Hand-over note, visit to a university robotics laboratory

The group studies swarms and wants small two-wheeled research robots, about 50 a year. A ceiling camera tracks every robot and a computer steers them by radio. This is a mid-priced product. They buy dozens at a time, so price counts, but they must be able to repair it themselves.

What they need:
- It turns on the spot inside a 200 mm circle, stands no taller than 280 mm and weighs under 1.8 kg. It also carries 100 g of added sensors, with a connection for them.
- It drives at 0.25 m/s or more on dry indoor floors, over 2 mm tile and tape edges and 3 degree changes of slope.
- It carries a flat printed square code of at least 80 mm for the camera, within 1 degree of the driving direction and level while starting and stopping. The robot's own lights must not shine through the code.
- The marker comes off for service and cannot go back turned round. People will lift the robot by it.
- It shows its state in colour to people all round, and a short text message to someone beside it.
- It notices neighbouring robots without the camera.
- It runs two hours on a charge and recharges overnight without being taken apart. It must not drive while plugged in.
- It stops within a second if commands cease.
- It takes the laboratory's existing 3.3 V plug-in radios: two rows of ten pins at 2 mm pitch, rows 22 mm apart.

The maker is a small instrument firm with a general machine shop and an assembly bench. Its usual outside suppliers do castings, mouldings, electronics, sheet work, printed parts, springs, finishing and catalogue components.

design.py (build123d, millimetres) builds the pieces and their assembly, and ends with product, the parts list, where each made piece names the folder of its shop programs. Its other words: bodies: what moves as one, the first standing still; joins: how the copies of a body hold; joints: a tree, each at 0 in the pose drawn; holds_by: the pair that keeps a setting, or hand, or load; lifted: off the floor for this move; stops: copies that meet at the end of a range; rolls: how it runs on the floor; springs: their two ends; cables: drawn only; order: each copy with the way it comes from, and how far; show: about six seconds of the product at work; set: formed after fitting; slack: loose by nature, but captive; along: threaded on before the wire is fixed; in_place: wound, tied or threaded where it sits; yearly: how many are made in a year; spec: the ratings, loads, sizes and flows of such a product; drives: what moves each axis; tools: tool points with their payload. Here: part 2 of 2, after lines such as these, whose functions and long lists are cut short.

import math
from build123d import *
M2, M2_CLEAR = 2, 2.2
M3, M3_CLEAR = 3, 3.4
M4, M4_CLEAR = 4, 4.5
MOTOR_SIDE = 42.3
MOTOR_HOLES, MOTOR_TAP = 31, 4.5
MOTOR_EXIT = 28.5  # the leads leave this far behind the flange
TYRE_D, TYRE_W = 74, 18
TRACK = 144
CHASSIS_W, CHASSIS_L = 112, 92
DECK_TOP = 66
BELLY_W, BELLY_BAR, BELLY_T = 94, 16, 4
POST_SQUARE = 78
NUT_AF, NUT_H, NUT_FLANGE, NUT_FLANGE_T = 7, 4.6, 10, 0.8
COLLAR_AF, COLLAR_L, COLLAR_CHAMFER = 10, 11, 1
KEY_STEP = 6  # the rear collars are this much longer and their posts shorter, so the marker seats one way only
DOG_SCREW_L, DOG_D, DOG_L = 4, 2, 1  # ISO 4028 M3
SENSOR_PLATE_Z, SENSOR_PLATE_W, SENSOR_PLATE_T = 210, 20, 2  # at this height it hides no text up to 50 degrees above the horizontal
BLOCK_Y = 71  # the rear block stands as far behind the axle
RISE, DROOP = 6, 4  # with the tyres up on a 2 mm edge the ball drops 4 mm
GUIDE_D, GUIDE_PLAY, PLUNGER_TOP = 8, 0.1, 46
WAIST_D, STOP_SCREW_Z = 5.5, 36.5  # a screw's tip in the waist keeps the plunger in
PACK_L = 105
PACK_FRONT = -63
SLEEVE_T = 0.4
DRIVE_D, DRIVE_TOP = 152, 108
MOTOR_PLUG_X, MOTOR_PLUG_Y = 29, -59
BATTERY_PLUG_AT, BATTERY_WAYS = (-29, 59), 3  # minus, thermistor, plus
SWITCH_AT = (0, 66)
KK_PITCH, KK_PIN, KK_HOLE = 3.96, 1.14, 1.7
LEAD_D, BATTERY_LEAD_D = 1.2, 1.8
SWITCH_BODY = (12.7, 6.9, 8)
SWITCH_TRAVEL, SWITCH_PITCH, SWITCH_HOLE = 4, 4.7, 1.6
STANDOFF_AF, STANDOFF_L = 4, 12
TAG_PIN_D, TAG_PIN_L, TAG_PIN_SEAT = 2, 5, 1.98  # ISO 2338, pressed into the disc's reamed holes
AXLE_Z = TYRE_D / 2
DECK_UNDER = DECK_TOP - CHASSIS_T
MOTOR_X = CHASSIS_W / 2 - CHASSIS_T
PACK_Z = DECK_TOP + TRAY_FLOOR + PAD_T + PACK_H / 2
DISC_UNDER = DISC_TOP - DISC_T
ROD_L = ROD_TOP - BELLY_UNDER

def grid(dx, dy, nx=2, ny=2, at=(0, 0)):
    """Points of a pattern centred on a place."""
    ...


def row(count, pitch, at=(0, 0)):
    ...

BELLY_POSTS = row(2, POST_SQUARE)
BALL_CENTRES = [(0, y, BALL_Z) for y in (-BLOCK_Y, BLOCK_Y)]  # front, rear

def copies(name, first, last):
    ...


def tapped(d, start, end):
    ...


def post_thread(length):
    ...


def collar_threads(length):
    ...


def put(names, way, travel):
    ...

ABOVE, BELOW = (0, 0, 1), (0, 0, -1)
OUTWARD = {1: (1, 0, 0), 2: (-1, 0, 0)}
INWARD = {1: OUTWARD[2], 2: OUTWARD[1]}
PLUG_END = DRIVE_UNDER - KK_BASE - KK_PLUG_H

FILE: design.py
def motor_leads(side):
    """Two windings: red and blue, green and black."""
    leads = []
    for k, colour in enumerate(("red", "blue", "green", "black")):
        step = k - 1.5
        x_out, x_plug = side * (MOTOR_X - MOTOR_EXIT), side * (MOTOR_PLUG_X + step * KK_PITCH)
        z_out = AXLE_Z - step * (LEAD_D + 0.2)
        leads.append({"d": LEAD_D, "finish": f"{colour} plastic", "through": [
            ["frame", [x_out, 1.5 - MOTOR_SIDE / 2, z_out], [0, -1, 0]],
            ["frame", [(x_out + x_plug) / 2, -CHASSIS_L / 2, z_out + 7], [0, -1, 0.7]],
            ["frame", [x_plug, MOTOR_PLUG_Y - 2, DECK_TOP + 2], [0, 0, 1]],
            ["frame", [x_plug, MOTOR_PLUG_Y, PLUG_END + 3], [0, 0, 1]]]})
    return leads


def battery_leads():
    """Minus, thermistor and plus."""
    wires = (("black", BATTERY_LEAD_D), ("white", LEAD_D), ("red", BATTERY_LEAD_D))
    return [{"d": d, "finish": f"{colour} plastic", "through": [
        ["frame", [3 * k - 6, PACK_FRONT + PACK_L - SLEEVE_T, PACK_Z - 6], [0, 1, 0]],
        ["frame", [x / 2, y - 5 + 3 * k, DECK_TOP + 8], [-1, 0.2, 0]],
        ["frame", [x, y, PLUG_END + 3], [0, 0, 1]]]} for k, ((colour, d), (x, y)) in enumerate(zip(wires, row(BATTERY_WAYS, KK_PITCH, BATTERY_PLUG_AT)))]


STEPPER = "NEMA stepper motor 17, 42 x 34, D shaft 5 x 20, 0.26 N m, 1.3 A, 2.4 ohm"
CASTOR = "plastic ball castor, 12 mm ball, 15 high, two holes at 19"
BATTERY = "lithium polymer battery pack 3S, 11.1 V, 3 Ah, with protection and balancing board and 10k thermistor, three leads"
DISPLAY = "character LCD module 1602, 16 x 2, 80 x 36, 5 V, yellow-green backlight, frame 9.5 high"
SWITCH = "slide switch SPDT, 12.7 x 6.9, 4 mm travel, 3 A"

product = {
    "name": "Two-wheeled swarm research robot",
    "yearly": 50,
    "pieces": {
        "Chassis": {"folder": "chassis", "material": "aluminium 5052-H32", "finish": "black anodised"},
        "Belly plate": {"folder": "belly_plate", "material": "aluminium 5052-H32", "finish": "black anodised",
                        "threads": [tapped(M4, (x, y, BELLY_T), (x, y, 0)) for x, y in BELLY_POSTS]},
        "Rear belly plate": {"folder": "rear_belly_plate", "material": "aluminium 5052-H32", "finish": "black anodised",
                             "threads": [tapped(M4, (x, y, BELLY_T), (x, y, 0)) for x, y in BELLY_POSTS]},
        "Post": {"folder": "post", "material": "steel C45", "finish": "zinc steel", "threads": post_thread(ROD_L)},
        "Rear post": {"folder": "rear_post", "material": "steel C45", "finish": "zinc steel", "threads": post_thread(ROD_L - KEY_STEP)},
        "Castor block": {"folder": "castor_block", "material": "aluminium 6061-T6", "finish": "aluminium"},
        "Rear castor block": {"folder": "rear_castor_block", "material": "aluminium 6061-T6", "finish": "aluminium"},
        "Castor plunger": {"folder": "castor_plunger", "material": "acetal (POM)", "finish": "black plastic", "set": True},
        "Castor spring": {"folder": "castor_spring", "material": "stainless steel 304", "finish": "stainless steel"},
        "Castor shim": {"folder": "castor_shim", "material": "aluminium 5052-H32", "finish": "black anodised"},
        "Sensor plate": {"folder": "sensor_plate", "material": "aluminium 5052-H32", "finish": "black anodised"},
        "Wheel hub": {"folder": "wheel_hub", "material": "brass C360", "finish": "brass"},
        "Clamp ring": {"folder": "clamp_ring", "material": "brass C260", "finish": "brass"},
        "Wheel rim": {"folder": "wheel_rim", "material": "acetal (POM)", "finish": "white plastic"},
        "Battery tray": {"folder": "battery_tray", "material": "PA12", "finish": "black plastic"},
        "Battery pad": {"folder": "battery_pad", "material": "foam", "finish": "black foam"},
        "Drive board": {"folder": "drive_board", "material": "FR4", "finish": "#b5161c plastic"},
        "Controller board": {"folder": "controller_board", "material": "FR4", "finish": "#b5161c plastic"},
        "Disc collar": {"folder": "disc_collar", "material": "aluminium 6061-T6", "finish": "aluminium", "threads": collar_threads(COLLAR_L)},
        "Rear disc collar": {"folder": "rear_disc_collar", "material": "aluminium 6061-T6", "finish": "aluminium", "threads": collar_threads(COLLAR_L + KEY_STEP)},
        "Marker disc": {"folder": "marker_disc", "material": "PET", "finish": "white plastic"},
        "Glare mask": {"folder": "glare_mask", "material": "card", "finish": "black card"},
        "Marker tag": {"folder": "marker_tag", "material": "card", "finish": "white card"},
        "Stepper motor caps": {"bought": STEPPER, "material": "die-cast aluminium", "finish": "black paint", "grams": 53.2,
                               "threads": [tapped(M3, (x, y, 0), (x, y, -MOTOR_TAP)) for x, y in grid(MOTOR_HOLES, MOTOR_HOLES)]},
        "Stepper motor stator": {"bought": STEPPER, "material": "laminated steel", "finish": "black paint", "grams": 162.6},
        "Stepper motor shaft": {"bought": STEPPER, "material": "stainless steel 303", "finish": "ground steel", "grams": 3.6},
        "Tyre": {"bought": "solid rubber model tyre 74 x 18, round crown, 55 Shore A, for a 48 x 11 channel", "material": "rubber NR", "finish": "black rubber", "grams": 42.5},
        "Castor cup": {"bought": CASTOR, "material": "ABS", "finish": "black plastic", "grams": 2.8},
        "Castor ball": {"bought": CASTOR, "material": "acetal (POM)", "finish": "black plastic", "grams": 1.3},
        "Rear castor ball": {"bought": "BALL 12"},
        "Battery cells": {"bought": BATTERY, "material": "lithium pouch cells", "finish": "#dcd8c8 plastic", "grams": 245},
        "Battery sleeve": {"bought": BATTERY, "material": "PVC", "finish": "#1c3f8f plastic", "grams": 8},
        "Battery strap": {"bought": "hook and loop strap 16 x 200", "material": "fabric", "finish": "black fabric", "grams": 3},
        "Motor header": {"bought": "KK 396 friction lock header, 4 way, 7 A", "material": "PA6", "finish": "#e3cf9e plastic", "grams": 1.5},
        "Motor plug": {"bought": "KK 396 crimp plug, 4 way, keyed, 7 A", "material": "PA6", "finish": "#e3cf9e plastic", "grams": 2},
        "Battery header": {"bought": "KK 396 friction lock header, 3 way, 7 A", "material": "PA6", "finish": "#e3cf9e plastic", "grams": 1.2},
        "Battery plug": {"bought": "KK 396 crimp plug, 3 way, keyed, 7 A", "material": "PA6", "finish": "#e3cf9e plastic", "grams": 1.5},
        "Sensor header": {"bought": "KK 396 friction lock header, 5 way, 7 A", "material": "PA6", "finish": "#e3cf9e plastic", "grams": 1.8},
        "Main switch body": {"bought": SWITCH, "material": "zinc steel", "finish": "zinc steel", "grams": 1.5},
        "Main switch lever": {"bought": SWITCH, "material": "acetal (POM)", "finish": "black plastic", "grams": 0.3},
        "Stack socket": {"bought": "pin socket 2x8, 2.54 mm pitch, 8.5 mm high, 3 A", "material": "PBT-GF30", "finish": "black plastic", "grams": 0.9},
        "Stack header": {"bought": "board stacking pin header 2x8, 2.54 mm pitch, 16 mm stack, 3 A", "material": "brass", "finish": "black plastic", "grams": 2},
        "Display socket": {"bought": "pin socket 1x16, 2.54 mm pitch, 8.5 mm high", "material": "PBT-GF30", "finish": "black plastic", "grams": 0.9},
        "Display header": {"bought": "pin header 1x16, 2.54 mm pitch, straight", "material": "brass", "finish": "black plastic", "grams": 1},
        "Display board": {"bought": DISPLAY, "material": "glass-filled epoxy board", "finish": "#1f9a78 plastic", "grams": 9.7},
        "Display bezel": {"bought": DISPLAY, "material": "mild steel", "finish": "black paint", "grams": 9},
        "Display screen": {"bought": DISPLAY, "material": "glass and acrylic light guide", "finish": "#c8d028 plastic, lit", "grams": 16},
        "Display backlight": {"bought": DISPLAY, "material": "acrylic", "finish": "white plastic", "grams": 0.5},
        "Radio socket": {"bought": "pin socket 1x10, 2 mm pitch, 6.4 mm high", "material": "PBT-GF30", "finish": "black plastic", "grams": 0.4},
        "Radio module": {"bought": "XBee radio module, 2.4 GHz, 3.3 V, printed aerial", "material": "glass-filled epoxy board", "finish": "#35558c plastic", "grams": 4},
        # All nuts take 1.5 N m, which the belly plates' threads and the boards bear.
        "Serrated nut": {"bought": "serrated flange nut M4, class 8, zinc plated", "material": "steel, class 8", "finish": "zinc steel", "grams": 1.46,
                         "threads": [tapped(M4, (0, 0, 0), (0, 0, NUT_H))]},
        "Flange nut": {"bought": "flange nut M4, class 8, zinc plated", "material": "steel, class 8", "finish": "zinc steel", "grams": 1.46, "threads": [tapped(M4, (0, 0, 0), (0, 0, NUT_H))]},
        "Board spacer": {"bought": "aluminium round spacer M4 x 25, plain, outside 8", "material": "aluminium", "finish": "plain aluminium", "grams": 2.4},
        "Display standoff": {"bought": "hexagon standoff M2 x 12, female-female, 4 across flats, brass", "material": "brass", "finish": "brass", "grams": 1.1,
                             "threads": [tapped(M2, (0, 0, end), (0, 0, STANDOFF_L / 2)) for end in (0, STANDOFF_L)]},
        "Motor screw, thread lock": {"bought": "ISO7380 M3x6", "finish": "zinc steel"},
        "Wheel screw, thread lock": {"bought": "ISO7380 M3x8", "finish": "zinc steel"},
        "Block screw, thread lock": {"bought": "ISO7380 M3x8", "finish": "zinc steel"},
        "Foot screw, thread lock": {"bought": "ISO7380 M3x12", "finish": "zinc steel"},
        "Stop screw, thread lock": {"bought": "ISO7380 M3x12", "finish": "zinc steel"},
        "Set screw, thread lock": {"bought": "ISO4026 M3x4"},
        # The castor screws hold only the cup, and take 0.05 N m: 17 MPa on its flange.
        "Castor screw, nylon lock patch": {"bought": "ISO4762 M2x12", "finish": "zinc steel"},
        "Display screw, thread lock": {"bought": "ISO4762 M2x6", "finish": "zinc steel"},
        "Collar screw, nylon lock patch": {"bought": "dog point set screw ISO 4028 M3 x 4, socket 1.5", "material": "steel, 45H", "finish": "black steel", "grams": 0.15,
                                           "threads": [{**tapped(M3, (0, 0, DOG_L), (0, 0, DOG_SCREW_L)), "male": True}]},
        "Tag pin": {"bought": "ISO2338 2x5"},
        "Disc screw, thread lock": {"bought": "ISO10642 M4x8", "finish": "zinc steel"},
    },
    "bodies": {
        "frame": ["Chassis-1"],
        **{name: [f"{piece}-{k}" for piece in ("Stepper motor shaft", "Wheel hub", "Set screw, thread lock", "Wheel rim", "Tyre", "Clamp ring")] + copies("Wheel screw, thread lock", 4 * k - 3, 4 * k)
           for k, name in ((1, "left wheel"), (2, "right wheel"))},
        "front ball": ["Castor ball-1"],
        "rear plunger": ["Castor plunger-1"],
        "rear ball": ["Rear castor ball-1"],
        "switch lever": ["Main switch lever-1"],
    },
    "joins": [
        *[[f"Tyre-{k}", f"Wheel rim-{k}", "snap"] for k in (1, 2)],  # the bead is stretched over the lip, and grips the channel by its tension
        ["Battery pad-1", "Battery tray-1", "glue"],  # self-adhesive
        ["Battery strap-1", "Battery sleeve-1", "tie"],  # drawn tight and closed by hook and loop
        *[[part, "Drive board-1", "solder"] for part in ("Motor header-1", "Motor header-2", "Battery header-1", "Sensor header-1", "Main switch body-1", "Stack socket-1")],
        *[[part, "Controller board-1", "solder"] for part in ("Stack header-1", "Display socket-1", "Radio socket-1", "Radio socket-2")],
        ["Display header-1", "Display board-1", "solder"],
        *[[f"Motor plug-{k}", f"Motor header-{k}", "snap"] for k in (1, 2)],
        ["Battery plug-1", "Battery header-1", "snap"],
        *[["Radio module-1", f"Radio socket-{k}", "press"] for k in (1, 2)],  # plugged into spring contacts, and pulled out by hand
        *[[f"Tag pin-{k}", "Marker disc-1", "press"] for k in (1, 2)],
        ["Glare mask-1", "Marker disc-1", "glue"],
        ["Marker tag-1", "Glare mask-1", "glue"],
    ],
    "joints": [
        {"name": "left wheel", "type": "hinge", "on": "frame", "moves": "left wheel", "at": [MOTOR_X, 0, AXLE_Z], "axis": [1, 0, 0]},
        {"name": "right wheel", "type": "hinge", "on": "frame", "moves": "right wheel", "at": [-MOTOR_X, 0, AXLE_Z], "axis": [1, 0, 0]},
        {"name": "front ball", "type": "ball", "on": "frame", "moves": "front ball", "at": list(BALL_CENTRES[0]), "axis": [1, 0, 0], "slack": True},
        {"name": "rear castor", "type": "slide", "on": "frame", "moves": "rear plunger", "at": [0, BLOCK_Y, STOP_SCREW_Z], "axis": [0, 0, 1], "range": [-DROOP, RISE],
         "holds_by": "load", "lifted": True},  # the floor holds it up against its spring; it drops to its stop when the robot is lifted
        {"name": "rear ball", "type": "ball", "on": "rear plunger", "moves": "rear ball", "at": list(BALL_CENTRES[1]), "axis": [1, 0, 0], "slack": True},
        {"name": "main switch", "type": "slide", "on": "frame", "moves": "switch lever", "at": [*SWITCH_AT, DRIVE_TOP + SWITCH_BODY[2]], "axis": [1, 0, 0], "range": [0, SWITCH_TRAVEL],
         "holds_by": ["Main switch lever-1", "Main switch body-1"]},  # the switch's own detent; 0 is off
    ],
    "stops": [{"joint": "rear castor", "at": -DROOP, "between": ["Castor plunger-1", "Stop screw, thread lock-1"]},
              {"joint": "rear castor", "at": RISE, "between": ["Castor plunger-1", "Rear belly plate-1"]}],
    "springs": [{"copy": "Castor spring-1", "from": ["rear plunger", [0, BLOCK_Y, PLUNGER_TOP]], "to": ["frame", [0, BLOCK_Y, DECK_UNDER]]}],
    # Direct drive at 0.8 A rms a phase: 0.16 N m holding, 0.13 N m to pull out, half the holding torque in use; 480 deg/s is 0.31 m/s.
    # The step rate is ramped at 0.5 m/s2, which reaches that speed in 0.6 s and keeps the front ball down on a 3 degree climb.
    "drives": [{"joint": name, "by": [f"Stepper motor caps-{k}", f"Stepper motor shaft-{k}"], "rated": 0.08, "peak": 0.13, "speed": 480, "brake": False}
               for k, name in ((1, "left wheel"), (2, "right wheel"))],
    "rolls": {"along": [0, -1, 0], "wheels": [["left wheel", "Tyre-1"], ["right wheel", "Tyre-2"]]},
    "tools": [{"on": "Sensor plate-1", "at": [0, -POST_SQUARE / 2, SENSOR_PLATE_Z + SENSOR_PLATE_T], "payload_kg": 0.1}],
    # Rails
    #   11.1 V, 3 A: battery > red and black leads > battery plug J1 > slow fuse F1 > reverse guard Q1 > main switch SW1 > soft start Q2 > drive board.
    #                The switch cuts drives and logic. It closes with Q2 off, which then fills the rail at under 2 A.
    #   12.6 V, 1 A: 19 V adapter > socket J6 > fuse F2 > diode D1 > charger U4 > Q1 > F1 > battery. U4 holds current and voltage on 17 to 24 V, stays off on 12 V,
    #                stops by its timer, and reads the pack's thermistor by the white lead (0 to 40 C). The pack's own board balances the cells.
    #                A plug in J6 opens the socket's contact and turns Q2 off, so the robot cannot drive off on its lead.
    #   5 V, 2 A:    converter U3 on the drive board > stacking header > controller, display, 16 lights (1 A), infrared emitters.
    #                U3 > resettable fuse F3 > header J7 > added sensors (0.2 A).
    #   3.3 V, 0.2 A: regulator U2 on the controller board > radio sockets.
    # Loads and inputs
    #   Left stepper, 0.8 A rms a phase:  driver U1 > plug J2 (7 A) > four 0.13 mm2 leads (2 A).
    #   Right stepper, 0.8 A rms a phase: driver U2 > plug J3 (7 A) > four 0.13 mm2 leads (2 A).
    #   Step, direction, enable and battery sense run through the stacking header; a resistor holds the drivers off.
    #   Added sensors: data, clock and interrupt, at 3.3 V, run from J7 through the stacking header to the controller.
    #                With two pins for 5 V and three for ground, 14 of the header's 16 are taken.
    #   Eight infrared receivers go to the controller's analogue inputs by tracks. There is no brake, encoder or stop button.
    "cables": motor_leads(1) + motor_leads(-1) + battery_leads(),
    "order": [
        put("Chassis-1", ABOVE, 10),
        put(["Castor block-1", "Rear castor block-1"], BELOW, 20),
        put(copies("Block screw, thread lock", 1, 4), ABOVE, 12),
        # The posts are screwed through their plate until they meet the bench. The block sets the plate's height; the nuts under the deck are then run up to it.
        *[step for k, plate, posts in ((1, "Belly plate-1", "Post"), (2, "Rear belly plate-1", "Rear post")) for step in (
            {"group": f"posts {k}", "steps": [
                put(plate, ABOVE, 10),
                put(copies(posts, 1, 2), ABOVE, 10),
                put(copies("Serrated nut", 2 * k - 1, 2 * k), ABOVE, 230),
                put(copies("Serrated nut", 2 * k + 3, 2 * k + 4), ABOVE, 190)]},
            put(f"@posts {k}", BELOW, 230),
            put(copies("Foot screw, thread lock", 2 * k - 1, 2 * k), BELOW, 15),
            put(copies("Serrated nut", 2 * k + 7, 2 * k + 8), ABOVE, 180))],
        put("Castor shim-1", BELOW, 10),
        put(["Castor cup-1", "Castor ball-1"], BELOW, 15),
        put(copies("Castor screw, nylon lock patch", 1, 2), BELOW, 25),
        {"group": "rear castor", "steps": [put("Rear castor ball-1", BELOW, 15), put("Castor plunger-1", ABOVE, 15)]},
        put("Castor spring-1", BELOW, 50),
        put("@rear castor", BELOW, 35),
        put("Stop screw, thread lock-1", (1, 0, 0), 15),
        *[step for k in (1, 2) for step in (
            {"put": [f"Stepper motor {part}-{k}" for part in ("caps", "stator", "shaft")], "path": [[26 * INWARD[k][0], 0, 0], [0, 0, -60]]},
            put(copies("Motor screw, thread lock", 4 * k - 3, 4 * k), OUTWARD[k], 10))],
        *[step for k in (1, 2) for step in (
            put(f"Wheel hub-{k}", OUTWARD[k], 20),
            put(f"Set screw, thread lock-{k}", (0, 1, 0), 12),
            {"group": f"wheel {k}", "steps": [put(f"Wheel rim-{k}", OUTWARD[k], 10), put(f"Tyre-{k}", OUTWARD[k], 20)]},
            put(f"@wheel {k}", OUTWARD[k], 25),
            put(f"Clamp ring-{k}", OUTWARD[k], 10),
            put(copies("Wheel screw, thread lock", 4 * k - 3, 4 * k), OUTWARD[k], 12))],
        put(copies("Flange nut", 1, 4), ABOVE, 145),  # each is run down onto a gauge block that stands on the deck
        {"group": "drive electronics", "steps": [
            put("Drive board-1", ABOVE, 10),
            put(["Motor header-1", "Motor header-2", "Battery header-1", "Sensor header-1"], BELOW, 10),
            put(["Main switch body-1", "Main switch lever-1"], ABOVE, 10),
            put("Stack socket-1", ABOVE, 10)]},
        put("@drive electronics", ABOVE, 155),
        {"group": "battery", "steps": [put("Battery tray-1", ABOVE, 10), put("Battery pad-1", ABOVE, 10), put(["Battery cells-1", "Battery sleeve-1"], ABOVE, 10)]},
        {"put": ["@battery"], "path": [[0, 0, 2], [0, 150, 0]]},
        {"put": ["Battery strap-1"], "in_place": "threaded"},
        put(["Motor plug-1", "Motor plug-2", "Battery plug-1"], BELOW, 14),
        put(copies("Board spacer", 1, 4), ABOVE, 140),
        {"group": "controller", "steps": [
            put("Controller board-1", ABOVE, 10),
            put("Stack header-1", BELOW, 10),
            put(["Display socket-1", "Radio socket-1", "Radio socket-2"], ABOVE, 10),
            put(copies("Display standoff", 1, 4), ABOVE, 10),
            put(copies("Display screw, thread lock", 1, 4), BELOW, 10)]},
        put("@controller", ABOVE, 135),
        put(copies("Flange nut", 5, 8), ABOVE, 112),
        {"group": "display", "steps": [put(["Display board-1", "Display bezel-1", "Display screen-1", "Display backlight-1"], ABOVE, 10), put("Display header-1", BELOW, 10)]},
        put("@display", ABOVE, 110),
        put(copies("Display screw, thread lock", 5, 8), ABOVE, 15),
        put("Radio module-1", ABOVE, 15),
        put(copies("Serrated nut", 13, 14), ABOVE, 42),
        put("Sensor plate-1", ABOVE, 37),
        put(copies("Serrated nut", 15, 16), ABOVE, 35),
        # The collars are turned outward by their flats and locked on the posts, which then hold them for the disc screws.
        put(copies("Disc collar", 1, 2) + copies("Rear disc collar", 1, 2), ABOVE, 10),
        put(copies("Collar screw, nylon lock patch", 1, 2), (0, -1, 0), 10),
        put(copies("Collar screw, nylon lock patch", 3, 4), (0, 1, 0), 10),
        {"group": "marker", "steps": [put("Marker disc-1", ABOVE, 10), put(copies("Tag pin", 1, 2), ABOVE, 10)]},
        put("@marker", ABOVE, 15),
        put(copies("Disc screw, thread lock", 1, 4), ABOVE, 12),
        put("Glare mask-1", ABOVE, 10),
        put("Marker tag-1", ABOVE, 10),
    ],
    "show": [
        {"move": {"main switch": SWITCH_TRAVEL}, "seconds": 0.5},
        {"light": True, "seconds": 0.5},
        {"move": {"roll": 300}, "seconds": 2},
        {"move": {"roll": -100}, "seconds": 2},
        {"move": {"roll": 0}, "seconds": 1},
    ],
    "spec": {"grams": 1560, "size": [TRACK + TYRE_W, None, DISC_UNDER + TAG_PIN_L], "volts": 11.1, "watts": 11, "run_hours": 2},
}
